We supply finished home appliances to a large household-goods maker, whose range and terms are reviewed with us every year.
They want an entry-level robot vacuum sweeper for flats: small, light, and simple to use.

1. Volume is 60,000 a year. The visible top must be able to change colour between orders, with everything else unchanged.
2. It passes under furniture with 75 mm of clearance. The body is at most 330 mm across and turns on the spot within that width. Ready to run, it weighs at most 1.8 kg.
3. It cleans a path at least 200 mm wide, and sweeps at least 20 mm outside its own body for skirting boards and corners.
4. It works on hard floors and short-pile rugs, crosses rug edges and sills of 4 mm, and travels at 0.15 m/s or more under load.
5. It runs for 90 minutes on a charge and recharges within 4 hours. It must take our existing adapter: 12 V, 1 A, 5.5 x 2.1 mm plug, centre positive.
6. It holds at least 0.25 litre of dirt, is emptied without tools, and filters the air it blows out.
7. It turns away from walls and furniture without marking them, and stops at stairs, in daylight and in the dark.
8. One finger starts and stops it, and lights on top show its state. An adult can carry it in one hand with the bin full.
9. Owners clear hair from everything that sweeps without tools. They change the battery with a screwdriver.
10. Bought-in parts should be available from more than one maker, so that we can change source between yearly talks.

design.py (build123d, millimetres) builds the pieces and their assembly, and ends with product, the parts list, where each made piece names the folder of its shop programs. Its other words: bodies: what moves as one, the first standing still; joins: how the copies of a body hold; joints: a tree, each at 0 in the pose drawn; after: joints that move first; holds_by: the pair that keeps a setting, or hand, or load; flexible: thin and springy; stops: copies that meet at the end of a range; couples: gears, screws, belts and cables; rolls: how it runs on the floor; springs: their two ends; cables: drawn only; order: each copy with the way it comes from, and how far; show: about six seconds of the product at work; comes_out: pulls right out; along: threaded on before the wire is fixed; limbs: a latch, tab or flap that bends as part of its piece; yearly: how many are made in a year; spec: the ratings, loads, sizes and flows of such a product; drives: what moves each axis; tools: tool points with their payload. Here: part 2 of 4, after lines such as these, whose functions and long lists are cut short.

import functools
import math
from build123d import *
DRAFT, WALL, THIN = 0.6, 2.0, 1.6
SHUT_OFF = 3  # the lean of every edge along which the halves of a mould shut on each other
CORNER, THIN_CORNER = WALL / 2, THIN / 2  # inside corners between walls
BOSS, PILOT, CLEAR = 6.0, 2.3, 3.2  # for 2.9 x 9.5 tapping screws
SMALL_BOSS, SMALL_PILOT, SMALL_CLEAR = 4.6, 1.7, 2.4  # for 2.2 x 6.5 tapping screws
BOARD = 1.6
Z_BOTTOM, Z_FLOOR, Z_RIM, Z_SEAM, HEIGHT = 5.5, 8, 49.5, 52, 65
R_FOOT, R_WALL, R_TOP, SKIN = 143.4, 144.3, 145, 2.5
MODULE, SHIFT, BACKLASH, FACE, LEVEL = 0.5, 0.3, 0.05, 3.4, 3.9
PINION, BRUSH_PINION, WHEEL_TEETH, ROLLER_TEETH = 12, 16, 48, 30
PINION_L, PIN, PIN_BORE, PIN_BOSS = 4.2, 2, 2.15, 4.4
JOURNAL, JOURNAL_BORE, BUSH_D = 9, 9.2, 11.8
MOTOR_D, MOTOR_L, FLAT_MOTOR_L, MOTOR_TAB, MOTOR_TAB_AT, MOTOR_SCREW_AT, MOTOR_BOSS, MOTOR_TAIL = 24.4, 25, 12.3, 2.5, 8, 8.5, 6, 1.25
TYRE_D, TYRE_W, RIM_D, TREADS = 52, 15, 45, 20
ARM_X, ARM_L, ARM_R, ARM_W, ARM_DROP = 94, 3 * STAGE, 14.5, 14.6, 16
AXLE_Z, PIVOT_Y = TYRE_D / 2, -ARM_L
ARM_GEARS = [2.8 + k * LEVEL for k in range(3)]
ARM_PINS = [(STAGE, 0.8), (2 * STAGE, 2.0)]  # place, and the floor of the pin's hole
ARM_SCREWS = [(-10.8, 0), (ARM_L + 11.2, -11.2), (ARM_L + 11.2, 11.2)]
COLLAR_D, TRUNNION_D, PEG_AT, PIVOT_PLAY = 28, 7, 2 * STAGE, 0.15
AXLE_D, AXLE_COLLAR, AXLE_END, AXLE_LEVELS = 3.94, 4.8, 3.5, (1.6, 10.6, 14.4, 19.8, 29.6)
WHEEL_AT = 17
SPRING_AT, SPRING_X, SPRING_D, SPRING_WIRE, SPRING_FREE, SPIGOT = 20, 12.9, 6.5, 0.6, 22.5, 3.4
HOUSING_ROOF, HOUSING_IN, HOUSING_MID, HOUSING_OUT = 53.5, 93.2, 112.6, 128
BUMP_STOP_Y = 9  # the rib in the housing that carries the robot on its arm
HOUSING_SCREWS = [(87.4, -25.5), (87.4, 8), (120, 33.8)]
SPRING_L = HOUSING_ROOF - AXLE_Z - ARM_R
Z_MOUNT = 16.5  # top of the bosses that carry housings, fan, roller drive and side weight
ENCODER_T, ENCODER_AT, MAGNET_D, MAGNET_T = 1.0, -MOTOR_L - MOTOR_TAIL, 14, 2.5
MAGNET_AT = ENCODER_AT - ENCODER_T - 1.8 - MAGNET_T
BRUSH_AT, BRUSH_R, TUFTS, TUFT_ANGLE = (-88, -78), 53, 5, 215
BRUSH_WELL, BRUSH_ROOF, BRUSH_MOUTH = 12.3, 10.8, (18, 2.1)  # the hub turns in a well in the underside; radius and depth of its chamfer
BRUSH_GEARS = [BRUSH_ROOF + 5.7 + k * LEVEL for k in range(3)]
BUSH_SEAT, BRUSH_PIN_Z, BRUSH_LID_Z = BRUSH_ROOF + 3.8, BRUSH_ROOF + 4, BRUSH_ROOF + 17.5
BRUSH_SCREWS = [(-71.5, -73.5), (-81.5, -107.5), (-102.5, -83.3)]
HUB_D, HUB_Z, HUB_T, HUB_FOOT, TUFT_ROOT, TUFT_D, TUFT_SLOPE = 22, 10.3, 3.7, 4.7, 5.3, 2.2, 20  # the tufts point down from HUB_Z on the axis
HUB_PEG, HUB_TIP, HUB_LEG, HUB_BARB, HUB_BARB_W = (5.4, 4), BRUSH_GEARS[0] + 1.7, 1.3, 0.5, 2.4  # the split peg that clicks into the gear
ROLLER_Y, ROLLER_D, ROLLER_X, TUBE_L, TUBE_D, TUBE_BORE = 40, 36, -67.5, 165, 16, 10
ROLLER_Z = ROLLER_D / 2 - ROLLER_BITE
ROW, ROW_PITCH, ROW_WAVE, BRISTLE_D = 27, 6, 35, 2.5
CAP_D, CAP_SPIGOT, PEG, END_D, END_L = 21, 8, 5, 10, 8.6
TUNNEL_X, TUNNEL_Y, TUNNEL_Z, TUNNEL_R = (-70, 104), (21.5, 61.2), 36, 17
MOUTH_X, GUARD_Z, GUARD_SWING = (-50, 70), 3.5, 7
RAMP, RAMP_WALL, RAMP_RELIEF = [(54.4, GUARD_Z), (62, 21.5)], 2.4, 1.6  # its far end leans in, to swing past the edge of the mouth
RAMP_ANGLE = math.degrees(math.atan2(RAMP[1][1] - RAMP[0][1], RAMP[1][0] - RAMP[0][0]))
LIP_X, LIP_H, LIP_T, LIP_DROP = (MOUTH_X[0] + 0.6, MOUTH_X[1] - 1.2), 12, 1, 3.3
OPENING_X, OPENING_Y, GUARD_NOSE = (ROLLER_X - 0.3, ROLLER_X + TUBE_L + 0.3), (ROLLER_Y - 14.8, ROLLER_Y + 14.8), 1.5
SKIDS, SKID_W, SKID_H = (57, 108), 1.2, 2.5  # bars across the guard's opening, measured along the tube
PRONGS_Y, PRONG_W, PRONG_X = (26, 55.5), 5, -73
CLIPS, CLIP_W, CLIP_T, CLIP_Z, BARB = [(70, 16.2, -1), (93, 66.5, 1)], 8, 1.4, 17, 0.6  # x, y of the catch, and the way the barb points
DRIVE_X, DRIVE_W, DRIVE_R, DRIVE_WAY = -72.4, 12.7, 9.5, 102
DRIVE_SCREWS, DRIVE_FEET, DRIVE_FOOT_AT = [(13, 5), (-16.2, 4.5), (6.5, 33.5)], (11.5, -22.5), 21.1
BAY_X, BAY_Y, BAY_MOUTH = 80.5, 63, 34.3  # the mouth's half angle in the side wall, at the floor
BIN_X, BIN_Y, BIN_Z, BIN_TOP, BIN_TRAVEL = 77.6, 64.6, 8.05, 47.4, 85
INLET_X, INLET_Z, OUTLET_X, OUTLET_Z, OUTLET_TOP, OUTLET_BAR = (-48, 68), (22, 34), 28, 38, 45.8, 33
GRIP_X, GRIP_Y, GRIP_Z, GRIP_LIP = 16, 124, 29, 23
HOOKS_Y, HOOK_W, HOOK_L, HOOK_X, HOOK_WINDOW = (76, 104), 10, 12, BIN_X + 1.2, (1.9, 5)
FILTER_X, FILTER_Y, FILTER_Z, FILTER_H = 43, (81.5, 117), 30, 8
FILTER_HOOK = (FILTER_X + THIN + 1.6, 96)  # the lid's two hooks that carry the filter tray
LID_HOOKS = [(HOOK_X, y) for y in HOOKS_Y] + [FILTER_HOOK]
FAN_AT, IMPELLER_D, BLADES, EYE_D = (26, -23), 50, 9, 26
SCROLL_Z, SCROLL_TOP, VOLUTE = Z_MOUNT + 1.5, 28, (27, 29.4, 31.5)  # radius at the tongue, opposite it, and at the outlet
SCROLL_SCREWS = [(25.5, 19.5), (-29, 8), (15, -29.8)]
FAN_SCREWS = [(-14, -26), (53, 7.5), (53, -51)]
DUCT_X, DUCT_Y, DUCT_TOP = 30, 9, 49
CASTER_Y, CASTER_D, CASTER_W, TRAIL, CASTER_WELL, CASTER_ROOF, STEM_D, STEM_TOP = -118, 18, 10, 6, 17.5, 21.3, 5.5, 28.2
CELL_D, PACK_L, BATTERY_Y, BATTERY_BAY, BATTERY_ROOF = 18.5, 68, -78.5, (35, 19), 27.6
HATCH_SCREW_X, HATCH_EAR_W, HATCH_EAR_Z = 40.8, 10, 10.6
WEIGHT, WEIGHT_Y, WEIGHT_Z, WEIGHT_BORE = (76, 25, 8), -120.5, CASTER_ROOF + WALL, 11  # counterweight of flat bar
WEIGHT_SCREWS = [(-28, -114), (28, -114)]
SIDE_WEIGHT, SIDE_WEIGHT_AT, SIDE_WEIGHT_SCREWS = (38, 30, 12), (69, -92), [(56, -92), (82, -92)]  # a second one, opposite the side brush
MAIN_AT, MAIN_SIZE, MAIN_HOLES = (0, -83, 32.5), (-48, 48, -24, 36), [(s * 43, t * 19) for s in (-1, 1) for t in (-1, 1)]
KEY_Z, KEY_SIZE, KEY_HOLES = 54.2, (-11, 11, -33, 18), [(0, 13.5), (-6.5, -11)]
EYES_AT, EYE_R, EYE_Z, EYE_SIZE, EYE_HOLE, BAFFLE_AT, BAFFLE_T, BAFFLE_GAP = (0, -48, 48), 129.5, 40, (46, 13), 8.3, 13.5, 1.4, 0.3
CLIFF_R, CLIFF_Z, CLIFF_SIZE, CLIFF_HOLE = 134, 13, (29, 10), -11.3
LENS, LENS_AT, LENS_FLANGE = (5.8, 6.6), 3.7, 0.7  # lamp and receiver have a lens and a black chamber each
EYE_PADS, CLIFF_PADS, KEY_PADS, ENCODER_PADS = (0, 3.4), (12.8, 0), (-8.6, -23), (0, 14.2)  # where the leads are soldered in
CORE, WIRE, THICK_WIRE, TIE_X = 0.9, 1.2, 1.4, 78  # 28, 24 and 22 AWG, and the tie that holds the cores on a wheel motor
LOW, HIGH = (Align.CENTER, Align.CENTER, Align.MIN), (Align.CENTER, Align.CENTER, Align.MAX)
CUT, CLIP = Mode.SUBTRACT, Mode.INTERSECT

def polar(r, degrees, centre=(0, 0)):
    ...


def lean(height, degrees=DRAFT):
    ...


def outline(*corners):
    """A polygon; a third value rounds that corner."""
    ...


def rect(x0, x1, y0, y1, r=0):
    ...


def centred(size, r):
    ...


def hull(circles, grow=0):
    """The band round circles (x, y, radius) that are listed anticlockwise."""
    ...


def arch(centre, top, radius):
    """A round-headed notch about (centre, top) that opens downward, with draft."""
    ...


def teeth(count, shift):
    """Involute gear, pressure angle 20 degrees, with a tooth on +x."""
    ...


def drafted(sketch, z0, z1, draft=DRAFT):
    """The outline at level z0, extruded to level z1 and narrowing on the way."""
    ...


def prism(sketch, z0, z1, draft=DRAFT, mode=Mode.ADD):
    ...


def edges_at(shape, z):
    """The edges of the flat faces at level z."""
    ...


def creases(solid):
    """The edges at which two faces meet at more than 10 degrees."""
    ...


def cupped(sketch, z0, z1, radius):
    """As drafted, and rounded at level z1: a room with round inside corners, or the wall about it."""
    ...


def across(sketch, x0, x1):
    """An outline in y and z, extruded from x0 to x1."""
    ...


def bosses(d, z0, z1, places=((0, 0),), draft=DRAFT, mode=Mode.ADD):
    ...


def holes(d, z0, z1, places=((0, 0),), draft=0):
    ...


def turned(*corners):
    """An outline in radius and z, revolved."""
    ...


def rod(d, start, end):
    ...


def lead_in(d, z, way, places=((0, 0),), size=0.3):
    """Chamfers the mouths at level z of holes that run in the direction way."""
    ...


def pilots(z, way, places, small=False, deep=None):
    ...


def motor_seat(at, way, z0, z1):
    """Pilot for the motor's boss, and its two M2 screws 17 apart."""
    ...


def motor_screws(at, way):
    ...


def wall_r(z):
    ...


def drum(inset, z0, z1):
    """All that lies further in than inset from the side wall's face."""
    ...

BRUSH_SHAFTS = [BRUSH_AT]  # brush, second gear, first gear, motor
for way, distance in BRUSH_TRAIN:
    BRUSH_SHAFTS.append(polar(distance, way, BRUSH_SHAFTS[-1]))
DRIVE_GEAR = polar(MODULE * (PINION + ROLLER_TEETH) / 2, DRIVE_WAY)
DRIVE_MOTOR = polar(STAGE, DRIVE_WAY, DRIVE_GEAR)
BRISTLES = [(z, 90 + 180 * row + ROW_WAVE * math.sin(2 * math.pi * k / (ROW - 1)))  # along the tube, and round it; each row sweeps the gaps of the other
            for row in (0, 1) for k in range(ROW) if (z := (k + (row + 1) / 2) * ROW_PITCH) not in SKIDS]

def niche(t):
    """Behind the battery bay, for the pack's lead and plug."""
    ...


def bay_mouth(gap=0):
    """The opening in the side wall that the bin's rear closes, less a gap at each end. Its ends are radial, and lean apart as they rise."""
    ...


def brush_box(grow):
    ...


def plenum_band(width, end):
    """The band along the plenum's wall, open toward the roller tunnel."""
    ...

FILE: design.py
def make_battery_hatch():
    x, y = BATTERY_BAY[0] - 0.2, BATTERY_BAY[1] - 0.2
    ear = HATCH_EAR_W / 2 - 0.2
    with BuildPart() as hatch:
        prism(rect(-x, x, -y, y, 1.3), Z_BOTTOM, Z_FLOOR, 0)
        prism(Pos(0, -BATTERY_Y) * niche(-0.2), Z_BOTTOM, Z_FLOOR, 0)
        for s in (-1, 1):
            prism(rect(s * (x + 0.4) - 1, s * (x + 0.4) + 1, -ear, ear), Z_BOTTOM, HATCH_EAR_Z - WALL, 0)
            prism(outline((s * (x - 0.6), -ear), (s * (HATCH_SCREW_X + 4.4), -ear, 1), (s * (HATCH_SCREW_X + 4.4), ear, 1), (s * (x - 0.6), ear)), HATCH_EAR_Z - WALL, HATCH_EAR_Z, 1)
        holes(CLEAR, Z_FLOOR, HATCH_EAR_Z, [(s * HATCH_SCREW_X, 0) for s in (-1, 1)])
    return hatch.part


def make_battery_pad():
    with BuildPart() as pad:
        prism(rect(-25, 25, -13, 13, 3), 0, 1.5, 0)
    return pad.part


def make_counterweight():
    """On the caster's well. With the side weight it keeps the centre of mass 16 mm ahead of the axle with a full bin, so that the wheels can't lift the nose on a 4 mm sill."""
    with BuildPart() as weight:
        Box(*WEIGHT, align=LOW)
        holes(WEIGHT_BORE, 0, WEIGHT[2], [(0, CASTER_Y - WEIGHT_Y)])
        holes(CLEAR, 0, WEIGHT[2], [(x, y - WEIGHT_Y) for x, y in WEIGHT_SCREWS])
    return weight.part


def make_side_weight():
    with BuildPart() as weight:
        Box(*SIDE_WEIGHT, align=LOW)
        holes(CLEAR, 0, SIDE_WEIGHT[2], [(x - SIDE_WEIGHT_AT[0], y - SIDE_WEIGHT_AT[1]) for x, y in SIDE_WEIGHT_SCREWS])
    return weight.part


def make_cliff_lens():
    """A clear cup that shuts the chamber of one lamp or receiver against dust."""
    x, y = LENS[0] / 2, LENS[1] / 2
    with BuildPart() as lens:
        prism(rect(-x - 0.09, x + 0.09, -y - LENS_FLANGE, y + LENS_FLANGE, 0.8), CLIFF_Z, Z_FLOOR, 1)
        prism(rect(-x + 0.05, x - 0.05, -y, y, 0.8), Z_FLOOR, Z_BOTTOM + 0.2, 1)
        prism(rect(-x + 0.9, x - 0.9, -y + 0.8, y - 0.8, 0.5), CLIFF_Z, Z_BOTTOM + 1.4, 1, CUT)
    return lens.part


# ---- Gears

def pinion(count):
    with BuildPart() as gear:
        prism(teeth(count, SHIFT), 0, PINION_L, 0)
        holes(PIN - 0.04, 0, PINION_L)  # pressed on a 2 mm motor shaft
        lead_in(PIN - 0.04, 0, 1, size=0.2)
    return gear.part


def make_motor_pinion():
    return pinion(PINION)


def make_brush_pinion():
    return pinion(BRUSH_PINION)


def spur_wheel(hub_d):
    """The 48-tooth wheel, cored to a web from both faces."""
    inner, outer = hub_d / 2, MODULE * WHEEL_TEETH / 2 - 2.4
    with BuildPart() as gear:
        prism(teeth(WHEEL_TEETH, -SHIFT), 0, FACE, 0)
        for z, way in ((0, 1), (FACE, -1)):
            add(turned((inner, z), (outer, z), (outer - 0.3, z + way * 0.8), (inner + 0.3, z + way * 0.8)), mode=CUT)
    return gear.part


def make_cluster_gear():
    with BuildPart() as gear:
        add(spur_wheel(7.6))
        prism(teeth(PINION, SHIFT), FACE, FACE + PINION_L, 0)
        holes(PIN_BORE, 0, FACE + PINION_L)
        lead_in(PIN_BORE, 0, 1, size=0.2)
        lead_in(PIN_BORE, FACE + PINION_L, -1, size=0.2)
    return gear.part


def make_axle_gear():
    top = AXLE_LEVELS[2] - AXLE_LEVELS[1]
    with BuildPart() as gear:
        add(spur_wheel(9.6))
        bosses(8.6, FACE, top, draft=0)
        holes(AXLE_COLLAR - 0.08, 0, top)
        lead_in(AXLE_COLLAR - 0.08, 0, 1, size=0.2)
    return gear.part


def brush_socket():
    return drafted(centred((HUB_PEG[0] + 0.2, HUB_PEG[1] + 0.2), 0.4), BRUSH_ROOF + 0.1 - BRUSH_GEARS[0], FACE - THIN)


def make_brush_gear():
    """Its journal runs in the floor's bush, its tip in the lid; the brush's peg clicks into the two windows of its socket."""
    foot, lid = BRUSH_ROOF + 0.1 - BRUSH_GEARS[0], BRUSH_LID_Z - BRUSH_GEARS[0]
    with BuildPart() as gear:
        add(spur_wheel(JOURNAL + 4))
        add(turned((0, foot), (JOURNAL / 2 - 0.35, foot), (JOURNAL / 2 - 0.05, foot + 0.3), (JOURNAL / 2, 0), (0, 0)))
        bosses(3.8, FACE, lid - 0.2)
        bosses(2.5, lid - 0.2, lid + THIN, draft=0)
        add(brush_socket(), mode=CUT)
        for s in (-1, 1):
            prism(Pos(s * (HUB_PEG[0] / 2 + 0.3), 0) * centred((1.4, HUB_BARB_W + 0.6), 0), FACE, 0, mode=CUT)
    return gear.part


def make_roller_gear():
    """Its journal runs in the drive case; the roller's square peg enters it."""
    with BuildPart() as gear:
        add(turned((0, 0.1), (JOURNAL / 2 - 0.35, 0.1), (JOURNAL / 2 - 0.05, 0.4), (JOURNAL / 2, PINION_L), (0, PINION_L)))
        prism(teeth(ROLLER_TEETH, -SHIFT), PINION_L, PINION_L + FACE, 0)
        prism(rect(-PEG / 2 - 0.05, PEG / 2 + 0.05, -PEG / 2 - 0.05, PEG / 2 + 0.05, 0.4), 0.1, PINION_L + FACE - THIN, mode=CUT)
    return gear.part


# ---- Wheel arms

def arm_outline(inset):
    r, end = ARM_R - inset, ARM_L + ARM_R - inset
    with BuildSketch() as sketch:
        with BuildLine():
            ThreePointArc((0, r), (-r, 0), (0, -r))
            Polyline((0, -r), (end, -r), (end, r), (0, r))
        make_face()
        fillet(sketch.vertices().group_by(Axis.X)[-1], 4 - inset)
    return sketch.sketch


def bush_seat(mouth, floor):
    """For a sintered bush 4 x 8 x 4, which is pressed in."""
    holes(7.95, mouth, floor, [(ARM_L, 0)])
    holes(8.5, mouth, (mouth + floor) / 2, [(ARM_L, 0)], 11)


def make_arm_case():
    """Symmetric about its length, so that it serves on both sides."""
    with BuildPart() as case:
        prism(arm_outline(0), ARM_W, 0)
        add(cupped(arm_outline(1.4), ARM_W, THIN, THIN_CORNER), mode=CUT)
        add(turned((0, 0.5), (COLLAR_D / 2, 0.5), (COLLAR_D / 2, 0), (COLLAR_D / 2 - 0.07, -4.2), (COLLAR_D / 2 - 0.35, -4.5), (MOTOR_D / 2 + 0.55, -4.5), (MOTOR_D / 2 + 0.27, -4.2),
                   (MOTOR_D / 2 + 0.2, 0, THIN_CORNER), (0, 0)))  # pivot collar
        bosses(PIN_BOSS, 0, -3, [(PEG_AT, 0)], 0)  # guide peg
        for s in (-1, 1):  # spring spigots
            prism(rect(SPRING_AT - SPIGOT / 2, SPRING_AT + SPIGOT / 2, s * (ARM_R + 1) - 2, s * (ARM_R + 1) + 2, 0.8), ARM_W, ARM_W - SPIGOT, 1)
        for (x, _), z in zip(ARM_PINS, ARM_GEARS):
            bosses(PIN_BOSS, THIN, z - 0.2, [(x, 0)])
        bosses(11, THIN, 5.6, [(ARM_L, 0)])
        bosses(SMALL_BOSS + 0.3, THIN, ARM_W, ARM_SCREWS)
        bush_seat(5.6, AXLE_LEVELS[0] - 0.2)
        for x, z in ARM_PINS:
            holes(PIN - 0.03, z, ARM_W, [(x, 0)])
        motor_seat((0, 0), 90, 0, THIN)
        pilots(ARM_W, -1, ARM_SCREWS, small=True, deep=ARM_W - THIN - 1)
    return case.part


def make_arm_cover():
    """Its inner face is z = 0."""
    shoulder, tip = HOUSING_MID - 0.2 - ARM_X - ARM_W, HOUSING_MID + 2.8 - ARM_X - ARM_W
    with BuildPart() as cover:
        prism(arm_outline(0), 0, THIN, 0)
        add(turned((0, THIN), (5, THIN), (4.9, shoulder), (TRUNNION_D / 2, shoulder), (TRUNNION_D / 2, tip - 0.4), (TRUNNION_D / 2 - 0.4, tip), (0, tip)))  # trunnion
        holes(4, 0, tip - THIN, draft=1)
        bosses(11, THIN, 5, [(ARM_L, 0)])
        bush_seat(0, 4)
        holes(4.6, 4, 5, [(ARM_L, 0)])
        bosses(PIN_BOSS, 0, ARM_GEARS[0] + FACE + PINION_L + 0.2 - ARM_W, [(ARM_PINS[0][0], 0)])
        bosses(PIN_BOSS, THIN, 2.8, [(ARM_PINS[1][0], 0)])
        for x, z in ARM_PINS:
            holes(PIN - 0.02, -5, z + 14.2 - ARM_W, [(x, 0)])
        lead_in(PIN, ARM_GEARS[0] + FACE + PINION_L + 0.2 - ARM_W, 1, [(ARM_PINS[0][0], 0)])
        lead_in(PIN, 0, 1, [(ARM_PINS[1][0], 0)])
        holes(SMALL_CLEAR, 0, THIN, ARM_SCREWS)
    return cover.part


def axle_profile():
    """Radius and z: journal, knurled collar for the gear, journal, knurled end for the wheel."""
    z0, z1, z2, z3, z4 = AXLE_LEVELS
    r, collar, end = AXLE_D / 2, AXLE_COLLAR / 2, AXLE_END / 2
    return [(0, z0), (r - 0.3, z0), (r, z0 + 0.3), (r, z1 - 0.1), (collar, z1 + 0.2), (collar, z2 - 0.3), (r, z2), (r, z3 - 0.6), (end, z3), (end, z4 - 0.3), (end - 0.3, z4), (0, z4)]


def make_axle():
    with BuildPart() as axle:
        add(turned(*axle_profile()))
    return axle.part


def make_wheel():
    hub, web, r = AXLE_LEVELS[3] + 0.1 - WHEEL_AT, TYRE_W - 4, RIM_D / 2
    with BuildPart() as wheel:
        add(turned((0, hub), (3.8, hub), (3.9, web), (r - 1.9, web, 1), (r - 1.7, 0), (r + 1.2, 0), (r + 1.2, 1.2), (r, 1.2), (r - 0.15, TYRE_W - 0.5), (r - 0.6, TYRE_W),
                   (r - 1.8, TYRE_W), (r - 1.9, web + WALL), (4.5, web + WALL), (4, web + WALL + 1.2), (0, web + WALL + 1.2)))
        spoke = drafted(rect(3.5, r - 1, -0.6, 0.6), web + WALL, web + WALL + 1, 1)
        with PolarLocations(0, 6):
            add(spoke)
        holes(AXLE_END - 0.05, hub, AXLE_LEVELS[4] - WHEEL_AT)
        holes(AXLE_END + 0.4, hub, hub + 4, draft=4)  # lead-in
    return wheel.part


def make_tyre():
    """Stretched over the rim; two staggered rows of lugs."""
    r, bore, z0, middle = TYRE_D / 2, RIM_D / 2 - 0.5, 1.2, (TYRE_W + 1.2) / 2
    with BuildPart() as tyre:
        add(turned((bore, z0), (r - 0.6, z0), (r, z0 + 0.6), (r, TYRE_W - 0.6), (r - 0.6, TYRE_W), (bore - 0.15, TYRE_W)))
        for z, end, start in ((z0, middle - 0.8, 0), (TYRE_W, middle + 0.8, 180 / TREADS)):
            groove = drafted(outline((r - 1.3, -1.1), (r + 1, -1.7), (r + 1, 1.7), (r - 1.3, 1.1)), z, end, 1)
            with PolarLocations(0, TREADS, start):
                add(groove, mode=CUT)
    return tyre.part


def make_arm_spring():
    with BuildPart() as spring:
        bosses(SPRING_D, 0, SPRING_L, draft=0)
        holes(SPRING_D - 2 * SPRING_WIRE, 0, SPRING_L)
    return spring.part


def housing_room(t):
    """The room for the arm and wheel at +x, grown by t."""
    front, roof = PIVOT_Y - ARM_R - 1.5, HOUSING_ROOF + t
    corner, step = 1.6 + t, CORNER + WALL - t
    with BuildPart() as room:
        prism(outline((HOUSING_IN - t, front - t, corner), (HOUSING_MID + t, front - t, corner), (HOUSING_MID + t, -30 - t, step), (HOUSING_OUT + t, -30 - t, corner),
                      (HOUSING_OUT + t, 28 + t, corner), (109 - t, 28 + t, corner), (109 - t, 17 + t, step), (HOUSING_IN - t, 17 + t, corner)), Z_FLOOR, roof + 1)
        add(across(outline((front - 6, 0), (28.5 + t, 0), (28.5 + t, roof, 20 + t), (-33 - 0.2 * t, roof, 8 + t), (front - 6, roof - 14)), HOUSING_IN - 5, HOUSING_OUT + 5), mode=CLIP)
        fillet(creases(room.part) - edges_at(room, Z_FLOOR), CORNER + t / 2)
    return room.part


def housing_notches():
    """Open downward: seats for collar and trunnion, and the slot in which the guide peg runs free."""
    peg, inner, outer = PIVOT_Y + PEG_AT, HOUSING_IN - WALL - 1.5, HOUSING_MID + WALL + 1.5
    ends = drafted(rect(inner, outer, -R_TOP, R_TOP), Z_FLOOR, HOUSING_ROOF, SHUT_OFF)
    return [across(arch(PIVOT_Y, AXLE_Z, COLLAR_D / 2 + PIVOT_PLAY), inner - 1, HOUSING_IN + 2) & ends,
            across(arch(PIVOT_Y, AXLE_Z, TRUNNION_D / 2 + PIVOT_PLAY), HOUSING_MID - 1, outer + 1) & ends,
            drafted(rect(inner, HOUSING_IN + 2, peg - 4.9, peg + 3.8), Z_FLOOR, AXLE_Z + PIN_BOSS / 2 + 1, SHUT_OFF)]


def make_left_housing():
    with BuildPart() as housing:
        add(housing_room(WALL))
        bosses(BOSS + 3.8, Z_FLOOR, Z_MOUNT + WALL, HOUSING_SCREWS)  # cups that drop over the chassis' bosses
        add([housing_room(0), *housing_notches()], mode=CUT)
        holes(BOSS + 0.4, Z_FLOOR, Z_MOUNT, HOUSING_SCREWS, DRAFT)
        holes(CLEAR, Z_MOUNT, Z_MOUNT + WALL, HOUSING_SCREWS)
        bosses(4.4, HOUSING_ROOF, HOUSING_ROOF - 3, [(ARM_X + SPRING_X, PIVOT_Y + SPRING_AT)], 8)  # spring spigot
        prism(rect(HOUSING_IN - 1, ARM_X + ARM_W + THIN + 0.3, BUMP_STOP_Y - 1.1, BUMP_STOP_Y + 1.1), HOUSING_ROOF + 1, AXLE_Z + ARM_R)  # upper stop, across the whole arm
    return housing.part


def make_right_housing():
    with BuildPart() as housing:
        add(make_left_housing())
        mirror(about=Plane.YZ, mode=Mode.REPLACE)
    return housing.part


# ---- Caster

def make_caster_fork():
    """Stem and thrust ring swivel in the chassis on silicone grease, which doesn't craze ABS."""
    roof, cheek = CASTER_ROOF - 0.3, CASTER_W / 2 + 1.4
    with BuildPart() as fork:
        bosses(2 * CASTER_WELL - 5, roof - 1.8, roof, draft=0)
        bosses(STEM_D + 4, roof, CASTER_ROOF, draft=0)  # thrust ring
        bosses(STEM_D, CASTER_ROOF, STEM_TOP)
        for s in (-1, 1):
            with BuildPart() as side:
                prism(rect(s * cheek - 1.1, s * cheek + 1.1, -11, 12), roof - 1.8, CASTER_D / 2 - 3.5)
                add(across(outline((-10.5, roof), (TRAIL - 3.5, CASTER_D / 2 - 3, 3), (TRAIL + 4, CASTER_D / 2 - 3, 3), (11.5, roof)), -10, 10), mode=CLIP)
        add(rod(PIN - 0.03, (-10, TRAIL, CASTER_D / 2), (10, TRAIL, CASTER_D / 2)), mode=CUT)
        pilots(STEM_TOP, -1, [(0, 0)], deep=10)
    return fork.part


def caster_axle_profile():
    """Radius and z, from the underside of its head; it is knurled where it sits in the first cheek."""
    r, length = PIN / 2, CASTER_W + 4.6
    return [(0, -length), (r - 0.2, -length), (r, 0.3 - length), (r, 0), (1.8, 0), (1.8, 0.5), (1.4, 0.8), (0, 0.8)]


def make_caster_axle():
    with BuildPart() as axle:
        add(turned(*caster_axle_profile()))
    return axle.part


def make_caster_wheel():
    r, half = CASTER_D / 2, CASTER_W / 2
    side = [(2.7, half), (2.9, 1), (r - 2.3, 1), (r - 2.1, half - 0.3), (r - 0.4, half - 0.3, 1)]
    with BuildPart() as wheel:
        add(turned((PIN_BORE / 2, half), *side, (r, 0), *[(c[0], -c[1], *c[2:]) for c in side[::-1]], (PIN_BORE / 2, -half)))
    return wheel.part


# ---- Side brush

def make_brush_lid():
    """Closes the gearbox and carries the motor; its underside is z = 0."""
    with BuildPart() as lid:
        prism(brush_box(THIN), 0, THIN, 0)
        bosses(SMALL_BOSS + 0.6, 0, THIN, BRUSH_SCREWS, 0)
        for at, z in zip(BRUSH_SHAFTS[1:3], BRUSH_GEARS[1:]):
            bosses(PIN_BOSS, 0, z + FACE + 0.2 - BRUSH_LID_Z, [at])
            lead_in(PIN, z + FACE + 0.2 - BRUSH_LID_Z, 1, [at], 0.2)
        bosses(PIN_BOSS, THIN, THIN + 0.8, BRUSH_SHAFTS[1:3])
        holes(PIN - 0.02, -6, BRUSH_PIN_Z + 14.2 - BRUSH_LID_Z, BRUSH_SHAFTS[1:3])
        holes(2.7, 0, THIN, [BRUSH_AT])
        motor_seat(BRUSH_SHAFTS[3], 0, 0, THIN)
        holes(SMALL_CLEAR, 0, THIN, BRUSH_SCREWS)
    return lid.part


def make_brush_bush():
    """The underside of its flange is z = 0."""
    r, bore, foot = BUSH_D / 2, JOURNAL_BORE / 2, BRUSH_ROOF - BUSH_SEAT
    with BuildPart() as bush:
        add(turned((bore - 0.03, foot), (r - 0.25, foot), (r, foot + 0.9), (r, 0), (r + 2, 0), (r + 2, 1), (bore + 0.3, 1), (bore + 0.03, 0.7)))
    return bush.part


def make_felt_washer():
    with BuildPart() as washer:
        bosses(JOURNAL + 7, 0, 1, draft=0)
        holes(JOURNAL + 0.2, 0, 1)
    return washer.part


TUFT_PLACES = [Rot(0, 0, 360 * k / TUFTS) for k in range(TUFTS)]


def tuft_level(r):
    return HUB_Z - lean(r, TUFT_SLOPE)


def straight_tuft(r):
    """A bundle as it is moulded in, from its root out to radius r."""
    root = TUFT_ROOT * math.cos(math.radians(TUFT_SLOPE))
    return rod(TUFT_D, (root, 0, tuft_level(root)), (r, 0, tuft_level(r)))


def make_side_tuft():
    """A bundle of bristles along +x, as the floor bends and fans it; free, its tip would stand 10 mm lower."""
    start, tip = HUB_D / 2 + 1, TUFT_D / 2 - 0.1
    with BuildPart() as tuft:
        for share in (0, 0.2, 0.4, 0.6, 0.8, 1):
            at = (start + share * (BRUSH_R - start), 0, tip + (tuft_level(start) - tip) * (1 - share) ** 3)
            with BuildSketch(Plane(at, x_dir=(0, 1, 0), z_dir=(1, 0, -lean((1 - share) ** 2, TUFT_SLOPE)))):
                Ellipse(TUFT_D / 2 + 1.5 * share, TUFT_D / 2 - 0.1 * share)
        loft()
        add(straight_tuft(start))
    return tuft.part


def hub_disc():
    """A low cone that follows the tufts."""
    r, top, half = HUB_D / 2, BRUSH_ROOF - 0.4, HUB_T / 2
    shoulder = (HUB_Z + half - top) / lean(1, TUFT_SLOPE)
    return turned((0, top - HUB_T), (shoulder, top - HUB_T), (r - 2.3, HUB_FOOT), (r - 0.7, HUB_FOOT), (r, tuft_level(r)), (r - 0.7, tuft_level(r - 0.7) + half), (shoulder, top), (0, top))

def barb_room(top):
    """Across both barbs of the brush's peg, from the hub's underside up to level top."""
    foot = BRUSH_ROOF - 0.4 - HUB_T
    flare = 2 * lean(BRUSH_GEARS[0] + 0.6 - foot, SHUT_OFF)
    return drafted(centred((HUB_PEG[0] + 2 * HUB_BARB + 0.1 + flare, HUB_BARB_W + flare), 0), foot, top, SHUT_OFF)


def hub_windows():
    """Under each barb, for the steel that forms it."""
    return list((barb_room(BRUSH_GEARS[0] + 0.6) - drafted(centred((HUB_PEG[0] - 0.2, HUB_D), 0), 0, HUB_TIP, 0)).solids())


def make_brush_hub():
    """Moulded round its tufts. Its peg goes in with 15 N and pulls out over 45 degree ramps with 22 N."""
    top, ledge, x = BRUSH_ROOF - 0.4, BRUSH_GEARS[0], HUB_PEG[0] / 2
    with BuildPart() as hub:
        add(hub_disc())
        prism(centred(HUB_PEG, 0.5), top, HUB_TIP)
        chamfer(hub.faces().sort_by(Axis.Z)[-1].edges(), 0.3)
        prism(centred((2 * (x - HUB_LEG) + 0.15, HUB_PEG[1] + 1), 0), HUB_TIP, top + 0.5, mode=CUT)
        add(hub_windows(), mode=CUT)
        for s in (-1, 1):
            barb = ((-0.5, ledge), (-0.1, ledge - 0.08), (HUB_BARB, ledge + 0.5), (HUB_BARB, ledge + 0.7), (-0.3, HUB_TIP), (-0.5, HUB_TIP))
            with BuildPart():
                extrude(Plane.XZ * outline(*[(s * (x + out), z) for out, z in barb]), HUB_BARB_W, both=True)
                add(barb_room(HUB_TIP + 1), mode=CLIP)
        holes(2.4, top - HUB_T, top - 1, draft=1)
        add([place * straight_tuft(HUB_D) for place in TUFT_PLACES], mode=CUT)
    return hub.part


# ---- Roller; its tube's z runs along it from the driven end

def make_roller_tube():
    with BuildPart() as tube:
        bosses(TUBE_D, 0, TUBE_L, draft=0)
        holes(TUBE_BORE, 0, TUBE_L)
        add([rod(BRISTLE_D, (0, 0, z), (*polar(TUBE_D, angle), z)) for z, angle in BRISTLES], mode=CUT)
    return tube.part


def make_roller_tuft():
    with BuildPart() as tuft:
        add(turned((0, TUBE_BORE / 2 + 0.1), (BRISTLE_D / 2 + 0.02, TUBE_BORE / 2 + 0.1), (BRISTLE_D / 2 + 0.02, TUBE_D / 2 + 0.1), (2.3, ROLLER_D / 2 - 0.2), (0, ROLLER_D / 2)))
    return tuft.part


def roller_cap():
    """A hair shield on z = 0 and below, and a hollow spigot that is cemented into the tube."""
    r = TUBE_BORE / 2 - 0.02
    return turned((0, -THIN), (CAP_D / 2, -THIN), (CAP_D / 2, 0), (r, 0), (r - 0.08, CAP_SPIGOT - 0.5), (r - 0.5, CAP_SPIGOT), (r - 1.6, CAP_SPIGOT), (r - 1.8, 0), (0, 0))


def make_drive_cap():
    tip = DRIVE_X - 4 - ROLLER_X
    with BuildPart() as cap:
        add(roller_cap())
        prism(rect(-PEG / 2, PEG / 2, -PEG / 2, PEG / 2, 0.6), -THIN, tip)
        chamfer(cap.faces().sort_by(Axis.Z)[0].edges(), 0.4)
        holes(2.2, 0, tip + 1.5, draft=1)
    return cap.part


def make_idle_cap():
    with BuildPart() as cap:
        add(roller_cap())
        bosses(7, -THIN, CAP_SPIGOT, draft=0)
        holes(3.05, -THIN, 6.4)  # a 3 x 14 pin is glued in
        lead_in(3.05, -THIN, 1)
    return cap.part


def make_end_piece():
    """Holds the idle end's 3 x 6 x 6 bush."""
    with BuildPart() as end:
        add(turned((2.95, 0), (END_D / 2 - 0.5, 0), (END_D / 2, 0.5), (END_D / 2, END_L - 0.5), (END_D / 2 - 0.5, END_L), (0, END_L), (0, END_L - 1.3), (1.9, END_L - 1.3), (1.9, 6), (2.9, 6)))
    return end.part


def drive_outline(grow):
    (a, b, c), r = DRIVE_SCREWS, 2.8
    return hull([(0, 0, DRIVE_R), (*a, r), (*c, r), (*DRIVE_MOTOR, 13), (*b, r)], grow)


def make_drive_case():
    """Its z runs away from the roller, whose axis is its origin."""
    with BuildPart() as case:
        prism(drive_outline(0), DRIVE_W, 0)
        add(cupped(drive_outline(-1.2), DRIVE_W, THIN, THIN_CORNER), mode=CUT)
        bosses(JOURNAL + 3.4, THIN, PINION_L - 0.2)
        bosses(PIN_BOSS, THIN, PINION_L - 0.5, [DRIVE_GEAR])
        bosses(SMALL_BOSS, THIN, DRIVE_W, DRIVE_SCREWS)
        holes(JOURNAL_BORE, 0, PINION_L)
        lead_in(JOURNAL_BORE, PINION_L - 0.2, -1)
        holes(PIN - 0.03, 1, PINION_L, [DRIVE_GEAR])
        pilots(DRIVE_W, -1, DRIVE_SCREWS, small=True, deep=DRIVE_W - THIN - 1)
    return case.part


def make_drive_cover():
    """Carries the motor and stands on its slotted foot; its inner face is z = 0."""
    x0, x1, y0, reach = DRIVE_FEET[1] - 4.5, DRIVE_FEET[0] + 4.5, Z_MOUNT - ROLLER_Z, DRIVE_FOOT_AT - DRIVE_W
    with BuildPart() as cover:
        prism(drive_outline(0), 0, THIN, 0)
        prism(outline((x0, y0), (x1, y0), (x1, 5), (-16, 16), (x0, y0 + WALL + 1)), 0, THIN, 0)
        prism(rect(x0, x1, y0 - 0.08, y0 + WALL + 0.08), THIN, reach + 4)
        for x in DRIVE_FEET:
            prism(rect(x - CLEAR / 2 - 0.1, x + CLEAR / 2 + 0.1, y0 - 1, y0 + WALL + 1), reach + 4, reach - CLEAR / 2, mode=CUT)
        bosses(PIN_BOSS, 0, -1, [DRIVE_GEAR])
        holes(PIN + 0.04, -1, 0.5, [DRIVE_GEAR])
        motor_seat(DRIVE_MOTOR, DRIVE_WAY + 90, 0, THIN)
        holes(SMALL_CLEAR, 0, THIN, DRIVE_SCREWS)
    return cover.part


def on_ramp(along, behind):
    """The point in y and z that lies so far up the ramp's face from its foot, and so far behind it."""
    return polar(behind, RAMP_ANGLE - 90, polar(along, RAMP_ANGLE, RAMP[0]))


def ramp(t):
    """The wedge behind the roller that lifts dirt into the bin, with a rebate in which the lip lies flush with its face; t inside it, its hollow."""
    (y0, z0), (y1, z1) = RAMP
    rear, rise, seat = BAY_Y - 0.2 + t, lean(1, RAMP_ANGLE), LIP_H - LIP_DROP + 0.1
    foot = y0 + (t or LIP_T) / math.sin(math.radians(RAMP_ANGLE))
    apex = (rear - foot) / (1 / rise + lean(1, SHUT_OFF))
    top = [(foot + apex / rise, z0 + apex)] if t else [on_ramp(seat, LIP_T), on_ramp(seat + LIP_T * rise + 0.2, 0), (y1, z1), (rear - lean(z1 - z0), z1)]
    x0, x1 = MOUTH_X[0] + 0.2 + t, MOUTH_X[1] - 0.2 - t
    with BuildPart() as wedge:
        add(across(outline((foot, z0), *top, (rear, z0)), MOUTH_X[0] - 1, MOUTH_X[1] + 1))
        extrude(Plane.XZ * outline((x0, z0), (x1, z0), (x1 - RAMP_RELIEF, z1), (x1 - RAMP_RELIEF - 0.5, z1 + 5), (x0 + lean(z1 + 5 - z0, SHUT_OFF), z1 + 5)), R_TOP, both=True, mode=CLIP)
    return wedge.part


def make_guard():
    """Hooked in by two prongs at the driven end and swung up until its two clips catch; a finger in its opening pulls them off their 45 degree ramps."""
    stop = TUNNEL_X[1] + 4.2
    (front_x, front_y, _), (rear_x, rear_y, _) = CLIPS
    with BuildPart() as guard:
        prism(outline((PRONG_X + 0.3, 18, 2), (stop - 4, 18), (stop + 2.6, 30), (stop + 2.6, BAY_Y - 0.2, 4), (PRONG_X + 0.3, BAY_Y - 0.2, 2)), Z_BOTTOM, GUARD_Z, 0)
        add(across(outline((18, GUARD_Z), (18 + 2 * GUARD_NOSE, GUARD_Z), (18, GUARD_Z + GUARD_NOSE)), PRONG_X, stop), mode=CUT)  # rides up on a rug's edge
        prism(rect(front_x - CLIP_W / 2, front_x + CLIP_W / 2, front_y + 0.3, 18 + 2 * GUARD_NOSE), Z_BOTTOM, GUARD_Z, 0)
        prism(rect(rear_x - CLIP_W / 2, rear_x + CLIP_W / 2, BAY_Y - 1, rear_y - 0.3), Z_BOTTOM, GUARD_Z, 0)
        prism(rect(*OPENING_X, *OPENING_Y, 1), Z_BOTTOM, GUARD_Z, 0, CUT)  # for the bristles
        prism(rect(LIP_X[0] - 0.2, LIP_X[1] + 0.2, ROLLER_Y, RAMP[0][0] + 3), Z_BOTTOM, GUARD_Z, 0, CUT)
        prism(rect(TUNNEL_X[0] + 8, TUNNEL_X[1] - 3, TUNNEL_Y[0] + 0.3, TUNNEL_Y[0] + 1.7), Z_BOTTOM, Z_FLOOR + 0.5)  # stiffens the front strip
        for x in (ROLLER_X + z for z in SKIDS):  # they carry a sill's edge past the ramp's foot
            prism(rect(x - SKID_W / 2, x + SKID_W / 2, OPENING_Y[0] - 1, RAMP[0][0] + 3), GUARD_Z, GUARD_Z + SKID_H, 0)
        add(ramp(0))
        add(ramp(RAMP_WALL), mode=CUT)
        prism(rect(TUNNEL_X[1] - 1, stop + 1.8, ROLLER_Y - 1, ROLLER_Y + 1), Z_BOTTOM, ROLLER_Z - END_D / 2)  # saddle under the end piece
        prism(rect(stop, stop + 2, ROLLER_Y - 4, ROLLER_Y + 4), Z_BOTTOM, ROLLER_Z + 1)  # keeps the peg in its socket
        for y in PRONGS_Y:
            with BuildPart() as prong:
                prism(rect(PRONG_X + 0.3, PRONG_X + 2.1, y - PRONG_W, y + PRONG_W), Z_BOTTOM, Z_FLOOR + 0.1, 0)
                prism(rect(PRONG_X - 2.5, PRONG_X + 2.1, y - PRONG_W, y + PRONG_W), Z_FLOOR + 0.1, Z_FLOOR + 1.7, 3)
                prism(rect(PRONG_X - 5, PRONG_X + 5, y - PRONG_W / 2, y + PRONG_W / 2), GUARD_Z, Z_FLOOR + 2, SHUT_OFF, CLIP)
        for x, y, s in CLIPS:
            face, back, z = y - s * 0.1, y - s * (0.3 + CLIP_T), CLIP_Z + 0.05
            with BuildPart() as clip:
                add(across(outline((face - s * 0.2, Z_BOTTOM), (face, z - 0.1), (face + s * (BARB + 0.2), z + 0.7), (face + s * (BARB + 0.2), z + 1.1), (face - s * 0.4, z + 3.5), (back + s * 0.2, z + 3.5), (back, Z_BOTTOM)), x - CLIP_W / 2, x + CLIP_W / 2))
                prism(rect(x - CLIP_W / 2, x + CLIP_W / 2, y - 4, y + 4), GUARD_Z, z + 4, SHUT_OFF, CLIP)
    return guard.part


def make_lip():
    """The rubber strip that scrapes the floor behind the roller; it is slotted for the skids."""
    with BuildPart() as lip:
        prism(rect(*LIP_X, 0, LIP_H, 0.5), 0, LIP_T, 0)
        for x in (ROLLER_X + z for z in SKIDS):
            prism(rect(x - SKID_W / 2 - 0.2, x + SKID_W / 2 + 0.2, LIP_DROP - 0.3, LIP_H + 1, 0.5), 0, LIP_T, 0, CUT)
    return lip.part


# ---- Fan

def volute(t):
    """The scroll's room about the fan's axis, grown by t; it widens clockwise to an outlet toward -x."""
    tongue, far, outlet = VOLUTE
    centre, radius = ((far - tongue) / 2, 0), (far + tongue) / 2 + t
    lip = polar(radius, 180 + math.degrees(math.asin((17 - t) / radius)), centre)
    mouth = -tongue - (2 if t else 6)
    with BuildSketch() as sketch:
        with BuildLine():
            ThreePointArc(lip, polar(radius, 90, centre), (far + t, 0))
            TangentArc((far + t, 0), (far - outlet, -outlet - t), tangent=(0, -1))
            Polyline((far - outlet, -outlet - t), (mouth, -outlet - t), (mouth, lip[1]), lip)
        make_face()
    return sketch.sketch


def duct(t):
    """The hood from the bin's outlet over the roller tunnel; t inside it, its room."""
    with BuildPart() as hood:
        prism(rect(-DUCT_X + t, DUCT_X - t, DUCT_Y + t, BAY_Y - 0.1 + 3 * t), Z_MOUNT, DUCT_TOP - t)
        fillet(edges_at(hood, DUCT_TOP - t).sort_by(Axis.Y)[0], 9 - t)
        fillet([edge for k in (0, -1) for edge in hood.faces().sort_by(Axis.X)[k].edges().sort_by(Axis.Y)[:-1].sort_by(Axis.Z)[1:]], THIN_CORNER + (THIN - t) / 4)
    return hood.part


def duct_notches():
    """Cut from below: the saddle that straddles the roller tunnel, and a bevel inside the duct's mouth."""
    front, top, half = TUNNEL_Y[0] - WALL - 0.15, TUNNEL_Z + WALL + 0.1, DUCT_X + 0.1
    saddle = outline((front, Z_MOUNT), (front + lean(top - Z_MOUNT, SHUT_OFF), top, TUNNEL_R + WALL + 0.1), (R_TOP, top), (R_TOP, Z_MOUNT))
    bevel = [(half + 0.5 * y, BAY_Y + y) for y in (-6, 40)]
    return [across(saddle, -R_TOP, R_TOP), drafted(outline(*bevel, *[(-x, y) for x, y in bevel[::-1]]), Z_MOUNT, DUCT_TOP - THIN, SHUT_OFF)]


def scroll_points(points):
    return [(FAN_AT[0] + x, FAN_AT[1] + y) for x, y in points]


def make_scroll():
    """Scroll, plenum cover and duct in one."""
    blank = rect(-R_TOP, R_TOP, -R_TOP, R_TOP)
    plate = outline((-31.5, BAY_Y), (-31.5, 8, 2), (-19.5, -29, 4), (-12, -33), (-4, -57, 2), (58.5, -57, 5), (58.5, 12.5, 5), (31.5, 12.5), (31.5, BAY_Y))
    with BuildPart() as scroll:
        prism(blank, Z_MOUNT, SCROLL_Z, 0)
        prism(Pos(*FAN_AT) * volute(THIN), SCROLL_Z, SCROLL_TOP)
        bosses(SMALL_BOSS, SCROLL_Z, SCROLL_TOP, scroll_points(SCROLL_SCREWS))
        add(duct(0))
        fillet(edges_at(scroll, SCROLL_Z).filter_by(lambda edge: edge.length < R_TOP), THIN_CORNER)
        prism(blank - plate, Z_MOUNT, SCROLL_TOP, 0, CUT)
        add([cupped(Pos(*FAN_AT) * volute(0), SCROLL_TOP, SCROLL_Z, THIN_CORNER), duct(THIN), *duct_notches()], mode=CUT)
        holes(EYE_D, Z_MOUNT, SCROLL_Z, [FAN_AT])
        holes(CLEAR, Z_MOUNT, SCROLL_Z, FAN_SCREWS)
        pilots(SCROLL_TOP, -1, scroll_points(SCROLL_SCREWS), small=True, deep=9)
    return scroll.part


def make_scroll_cover():
    with BuildPart() as cover:
        prism(volute(THIN), 0, THIN, 0)
        bosses(SMALL_BOSS + 0.8, 0, THIN, SCROLL_SCREWS, 0)
        motor_seat((0, 0), 0, 0, THIN)
        holes(SMALL_CLEAR, 0, THIN, SCROLL_SCREWS)
    return cover.part


def make_impeller():
    """The underside of its back plate is z = 0; the blades curve backward."""
    r, deep = IMPELLER_D / 2, 6
    with BuildSketch() as blade:
        with BuildLine():
            ThreePointArc(polar(11, 0), polar(18, 26), polar(r - 0.4, 44))
            Line(polar(r - 0.4, 44), polar(r - 0.4, 49.5))
            ThreePointArc(polar(r - 0.4, 49.5), polar(18, 32.5), polar(11, 9))
            Line(polar(11, 9), polar(11, 0))
        make_face()
    with BuildPart() as impeller:
        add(turned((0, -4), (2.4, -4), (2.8, -1), (3.8, 0), (r, 0), (r, 1.3), (2.8, 1.3), (2.6, 3), (0, 3)))
        with PolarLocations(0, BLADES):
            add(drafted(blade.sketch, 0, -deep, 1))
        holes(PIN - 0.06, -4, 3)  # pressed on a 2 mm motor shaft
        lead_in(PIN - 0.06, 3, -1, size=0.2)
    return impeller.part


def make_fan_seal():
    with BuildPart() as seal:
        prism(plenum_band(3.4, TUNNEL_Y[0] - WALL - 0.1), 0, 1.5, 0)
    return seal.part


# ---- Bin

def bin_room(t, z0, z1):
    """All that lies more than t inside the bin's upright walls; its rear is part of the side wall."""
    flare = lean(z1 - BIN_TOP)
    with BuildPart() as room:
        prism(rect(-BIN_X + t - flare, BIN_X - t + flare, BIN_Y + t - flare, R_TOP + 10, 4 - t), z1, z0)
        add(drum(t, z0, z1), mode=CLIP)
    return room.part


def grip_recess(t):
    return cupped(rect(-GRIP_X - t, GRIP_X + t, GRIP_Y - t, R_TOP + 8, 2 + t), BIN_Z, GRIP_Z + t, THIN_CORNER + t)


def grip_lip():
    """The rear wall runs on down into the finger recess, to pull the bin by."""
    with BuildPart() as lip:
        prism(rect(-GRIP_X - 1, GRIP_X + 1, GRIP_Y, R_TOP + 10), GRIP_LIP, GRIP_Z + 1, 0)
        holes(2 * (wall_r(GRIP_LIP) - THIN), GRIP_LIP, GRIP_Z + 1, draft=DRAFT)
    return lip.part


def outlet_notch():
    return drafted(rect(-OUTLET_X, OUTLET_X, BIN_Y - 2, BIN_Y + 5), BIN_TOP, OUTLET_Z, SHUT_OFF)


BIN_PORTS = [(*INLET_X, *INLET_Z, 2), (-OUTLET_X, OUTLET_X, OUTLET_Z, OUTLET_TOP, 1)]  # dirt inlet and air outlet, in x and z


def bin_ports():
    return [Rot(90, 0, 0) * drafted(rect(*port), -BIN_Y + 5, -BIN_Y - 3, 1) for port in BIN_PORTS]


def make_bin():
    with BuildPart() as wings:  # the rear wall runs on to the sides of the bay
        add(bay_mouth(0.4))
        add(drum(0, BIN_Z, BIN_TOP), mode=CLIP)
        holes(2 * (wall_r(BIN_Z) - THIN + 0.3), BIN_Z, BIN_TOP, draft=DRAFT)
    with BuildPart() as room:
        add(bin_room(THIN, BIN_Z + THIN, BIN_TOP))
        add(grip_recess(THIN), mode=CUT)
        fillet(creases(room.part) - edges_at(room, BIN_TOP), THIN_CORNER)
    with BuildPart() as tub:
        add(bin_room(0, BIN_Z, BIN_TOP))
        add(wings.part)
        add([room.part, grip_recess(0) - grip_lip(), *bin_ports()], mode=CUT)
        prism(rect(-OUTLET_BAR, OUTLET_BAR, BIN_Y, BIN_Y + THIN), BIN_TOP, DUCT_TOP, 0)  # backs the top of the seal
        for s in (-1, 1):  # lugs for the lid's hooks
            for y in HOOKS_Y:
                prism(Pos(s * BIN_X, y) * centred((2, 2), 0), BIN_TOP, BIN_TOP - HOOK_L)
    return tub.part


def hook_windows():
    """Over each barb of the lid, for the steel that forms it."""
    (deep, wide), end = HOOK_WINDOW, BIN_TOP - HOOK_L - 0.9
    window = drafted(rect(-deep, 3, -wide / 2, wide / 2), DUCT_TOP, end, SHUT_OFF) & drafted(rect(-5, 0, -wide, wide), DUCT_TOP, end)
    return [Pos(0, y) * Rot(0, 0, turn) * Pos(x, 0) * window for x, y in LID_HOOKS for turn in (0, 180)]


def lid_hook(face):
    """At x = face. Its barb reaches 0.7 under a lug of the bin or the filter tray, and lets go over a 45 degree ramp with 8 N."""
    z = BIN_TOP - HOOK_L
    barb = ((-lean(DUCT_TOP - BIN_TOP), BIN_TOP), (-lean(DUCT_TOP - z - 0.15), z + 0.15), (-1, z - 0.7), (-1, z - 1.1), (0.3, z - 3), (0.6, z - 3), (0.6, BIN_TOP))
    with BuildPart() as hook:
        extrude(Plane.XZ * outline(*[(face + x, level) for x, level in barb]), HOOK_W, both=True)
        prism(Pos(face, 0) * centred((6, HOOK_WINDOW[1]), 0), DUCT_TOP, z - 4, SHUT_OFF, CLIP)
        prism(rect(face, face + 1.3, -HOOK_W / 2, HOOK_W / 2), BIN_TOP, z - 3)
    return hook.part


def filter_keeper(x):
    """A rib under the lid that holds the filter down, with a round root."""
    half, foot = 0.7, FILTER_Z + FILTER_H + 0.3
    side = [(half - lean(BIN_TOP - foot), foot, 0), (half, BIN_TOP, half), (3 * half, BIN_TOP, 0), (3 * half, BIN_TOP + half, 0)]
    with BuildPart() as rib:
        extrude(Plane.XZ * outline(*[(x + u, z, r) for u, z, r in side], *[(x - u, z, r) for u, z, r in side[::-1]]), R_TOP, both=True)
        prism(rect(x - 1.5, x + 1.5, FILTER_Y[0] + 3, FILTER_Y[1] + 0.2, 1.2), DUCT_TOP, foot - 1, mode=CLIP)
    return rib.part


def make_bin_lid():
    """Lifted by its overhanging sides, it takes tray, screen and filter with it and leaves the tub open."""
    with BuildPart() as skirt:
        prism(rect(-BIN_X + THIN + 0.15, BIN_X - THIN - 0.15, BIN_Y + THIN + 0.15, R_TOP + 10, 2.5), BIN_TOP, BIN_TOP - 2.5, 0)
        bosses(2 * (wall_r(BIN_TOP) - THIN - 0.25), BIN_TOP, BIN_TOP - 2.5, draft=2, mode=CLIP)
        with BuildPart(mode=CUT):
            prism(rect(-BIN_X + THIN + 1.35, BIN_X - THIN - 1.35, BIN_Y + THIN + 1.35, R_TOP + 10, 1.3), BIN_TOP, BIN_TOP - 2.5, 0)
            bosses(2 * (wall_r(BIN_TOP) - THIN - 1.55), BIN_TOP, BIN_TOP - 2.5, draft=0, mode=CLIP)
        prism(rect(-FILTER_X - 2.4, FILTER_X + 2.4, BIN_Y, BIN_Y + 6), BIN_TOP, BIN_TOP - 2.5, 0, CUT)
    with BuildPart() as lid:
        prism(rect(-BAY_X + 0.4, BAY_X - 0.4, BIN_Y, R_TOP + 10, 2), BIN_TOP, DUCT_TOP, 0)
        bosses(2 * wall_r(BIN_TOP), BIN_TOP, DUCT_TOP, draft=0, mode=CLIP)
        add(skirt.part)
        prism(rect(-OUTLET_BAR - 0.2, OUTLET_BAR + 0.2, BIN_Y - 1, BIN_Y + THIN + 0.1), BIN_TOP, DUCT_TOP, 0, CUT)
        add(hook_windows(), mode=CUT)
        add([Pos(0, y) * Rot(0, 0, turn) * lid_hook(x) for x, y in LID_HOOKS for turn in (0, 180)])
        prism(rect(-FILTER_X, FILTER_X, FILTER_Y[1] + THIN + 0.6, FILTER_Y[1] + THIN + 1.8), BIN_TOP, BIN_TOP - 2.5, 2)  # locates the tray
        add([filter_keeper(s * (FILTER_X - 1.2)) for s in (-1, 1)])
    return lid.part


def tray_room(t):
    """The clean side of the filter, grown by t: a shallow channel in front, and the filter's pocket."""
    x, rear = FILTER_X + 0.4 + t, FILTER_Y[1] + 0.4 + t
    with BuildPart() as room:
        prism(rect(-x, x, BIN_Y + 2 * THIN + 0.1 - t, rear, 1.2 + t), BIN_TOP, FILTER_Z - t)
        front, step = FILTER_Y[0] - 0.3 - t, OUTLET_Z - t
        add(across(outline((BIN_Y - 5, step), (front, step, THIN_CORNER + THIN - t), (front + lean(step - 20), 20), (BIN_Y - 5, 20)), -x - 1, x + 1), mode=CUT)
        fillet(creases(room.part) - edges_at(room, BIN_TOP), THIN_CORNER)
    return room.part


def make_filter_tray():
    with BuildPart() as tray:
        add(tray_room(THIN))
        add([tray_room(0), outlet_notch()], mode=CUT)
        for x0, x1 in ((-40.5, -33), (-27, -14.8), (-13.2, -0.8), (0.8, 13.2), (14.8, 27), (33, 40.5)):  # grid
            prism(rect(x0, x1, FILTER_Y[0] + 2.5, FILTER_Y[1] - 2.5, 1), FILTER_Z - THIN, FILTER_Z, 0, CUT)
        for s in (-1, 1):  # lugs for the lid's hooks; they also shut the windows over the barbs
            prism(Pos(s * (FILTER_HOOK[0] - 1.2), FILTER_HOOK[1]) * centred((2, HOOK_WINDOW[1] + 2), 0), BIN_TOP, BIN_TOP - HOOK_L)
    return tray.part


def make_port_seal():
    """Foam round both ports of the bin; its y is the height above the floor."""
    (x0, x1), (z0, z1) = INLET_X, INLET_Z
    with BuildPart() as seal:
        prism(outline((x0 - 5, z0 - 4.5, 2), (x1 + 5, z0 - 4.5, 2), (x1 + 5, OUTLET_Z, 2), (OUTLET_X + 4, OUTLET_Z, 1), (OUTLET_X + 4, DUCT_TOP, 2),
                      (-OUTLET_X - 4, DUCT_TOP, 2), (-OUTLET_X - 4, OUTLET_Z, 1), (x0 - 5, OUTLET_Z, 2)), 0, 3, 0)
        prism(rect(x0, x1, z0, z1, 2), 0, 3, 0, CUT)
        prism(rect(-OUTLET_X + 1, OUTLET_X - 1, OUTLET_Z, OUTLET_TOP, 1), 0, 3, 0, CUT)
    return seal.part


def make_screen():
    with BuildPart() as screen:
        prism(rect(0.5 - FILTER_X, FILTER_X - 0.5, FILTER_Y[0] + 0.5, FILTER_Y[1] - 0.5, 1), 0, 0.3, 0)  # clear of the pocket's round corners
    return screen.part


def make_filter():
    """Pleated media in a card frame with a pull tab."""
    pleats, x = 20, FILTER_X - 2
    folds = [(-x + k * x / pleats, 0.3 if k % 2 else FILTER_H - 1.3) for k in range(2 * pleats + 1)]
    with BuildPart() as cartridge:
        prism(rect(-FILTER_X, FILTER_X, *FILTER_Y, 1), 0, FILTER_H, 0)
        prism(rect(-x, x, FILTER_Y[0] + 1.5, FILTER_Y[1] - 1.5), 0, FILTER_H, 0, CUT)
        extrude(Plane.XZ.offset(-FILTER_Y[0] - 1.5) * outline(*folds, *[(u, z + 1) for u, z in folds[::-1]]), FILTER_Y[1] - FILTER_Y[0] - 3, dir=(0, 1, 0))
        prism(rect(-8, 8, FILTER_Y[1] - 1.5, FILTER_Y[1] - 1), FILTER_H, FILTER_H + 7, 0)
    return cartridge.part


# ---- Boards, bare

def board(sketch, screw_holes, d, thickness=BOARD):
    with BuildPart() as laminate:
        prism(sketch, 0, thickness, 0)
        holes(d, 0, thickness, screw_holes)
    return laminate.part


def make_main_board():
    return board(rect(*MAIN_SIZE, 2), MAIN_HOLES, CLEAR)


def make_button_board():
    return board(rect(*KEY_SIZE, 2), KEY_HOLES, SMALL_CLEAR)


def make_obstacle_board():
    """Its tongue reaches the pane, as the floor of the receiver's chamber."""
    x, y, tongue = EYE_SIZE[0] / 2, EYE_SIZE[1] / 2, BAFFLE_AT + BAFFLE_T / 2
    half = [(tongue, -13, 1), (tongue, -y, 1), (x, -y, 1), (x, y, 1)]
    return board(outline(*half, *[(-u, v, r) for u, v, r in half[::-1]]), [(-EYE_HOLE, 0), (EYE_HOLE, 0)], SMALL_CLEAR)


def make_cliff_board():
    return board(centred(CLIFF_SIZE, 1), [(CLIFF_HOLE, 0)], SMALL_CLEAR)


def make_encoder_board():
    """Rests on the motor's rear bearing, clear of the end cap, and is soldered to its terminals; the leads enter a tab outside the can."""
    with BuildPart() as laminate:
        bosses(MOTOR_D, 0, ENCODER_T, draft=0)
        prism(rect(-6, 6, 0, ENCODER_PADS[1] + 2, 2), 0, ENCODER_T, 0)
        holes(PIN + 1, 0, ENCODER_T)
        holes(2.6, 0, ENCODER_T, [(-MOTOR_TAB_AT, 0), (MOTOR_TAB_AT, 0)])
    return laminate.part


# ---- Bought parts

def motor_can(length, tail=False):
    """The front face is z = 0 and the shaft points to +z; screws and terminals lie along x."""
    with BuildPart() as motor:
        bosses(MOTOR_D, 0, 2.5 - length, draft=0)
        fillet(motor.faces().sort_by(Axis.Z)[-1].edges(), 0.9)
        bosses(MOTOR_D - 1, 2.5 - length, -length, draft=0)  # end cap
        bosses(MOTOR_BOSS, 1.2, -length - MOTOR_TAIL, draft=0)  # bearings
        with Locations((-MOTOR_TAB_AT, 0, -length), (MOTOR_TAB_AT, 0, -length)):
            Box(0.4, 2.4, MOTOR_TAB, align=HIGH)
        holes(PIN + 0.04, 1.2, -length - MOTOR_TAIL if tail else -3.2)
        holes(2, 0, -6, motor_screws((0, 0), 0))
    return motor.part


def motor_shaft(start):
    with BuildPart() as shaft:
        bosses(PIN, start, 8, draft=0)
        chamfer(shaft.edges().filter_by(GeomType.CIRCLE), 0.2)
    return shaft.part


def make_wheel_motor():
    return motor_can(MOTOR_L, tail=True)


def make_wheel_motor_shaft():
    return motor_shaft(MAGNET_AT)


def make_motor():
    return motor_can(MOTOR_L)


def make_flat_motor():
    return motor_can(FLAT_MOTOR_L)


def make_motor_shaft():
    return motor_shaft(-3.1)


def ring(outer, bore, length, edge=0.2):
    with BuildPart() as part:
        bosses(outer, 0, length, draft=0)
        if bore:
            holes(bore, 0, length)
        if edge:
            chamfer(part.edges().filter_by(GeomType.CIRCLE), edge)
    return part.part


def pan_screw(d, length, head, high, point):
    with BuildPart() as screw:
        add(turned((0, -length), (0.1 * d if point > 0.5 else 0.38 * d, -length), (d / 2, point - length), (d / 2, 0), (head / 2, 0), (head / 2, 0.55 * high), (0.33 * head, high), (0, high)))
        with Locations((0, 0, high)):  # cross recess
            Box(0.55 * head, 0.14 * head, 0.55 * high, align=HIGH, mode=CUT)
            Box(0.14 * head, 0.55 * head, 0.55 * high, align=HIGH, mode=CUT)
    return screw.part


def make_cable_tie():
    """Drawn tight round a wheel motor and the five cores that lie on its -x side."""
    band = [(0, 0, MOTOR_D / 2), *[(-MOTOR_D / 2 - CORE / 2 - 0.1, y, CORE / 2 + 0.1) for y in (2, -2)]]
    with BuildPart() as tie:
        prism(hull(band, 1), -1.25, 1.25, 0)
        prism(rect(-2.2, 2.2, MOTOR_D / 2 + 0.5, MOTOR_D / 2 + 3.6, 0.5), -2.2, 2.2, 0)  # head
        prism(hull(band), -1.25, 1.25, 0, CUT)
    return tie.part


def make_battery():
    """Two 18650 cells and their protection board in a sleeve, along x."""
    r = CELL_D / 2
    with BuildPart() as pack:
        add(across(hull([(-r, r, r), (r, r, r)]), -PACK_L / 2, PACK_L / 2))
        fillet(pack.faces().filter_by(Axis.X).edges(), 1)
    return pack.part
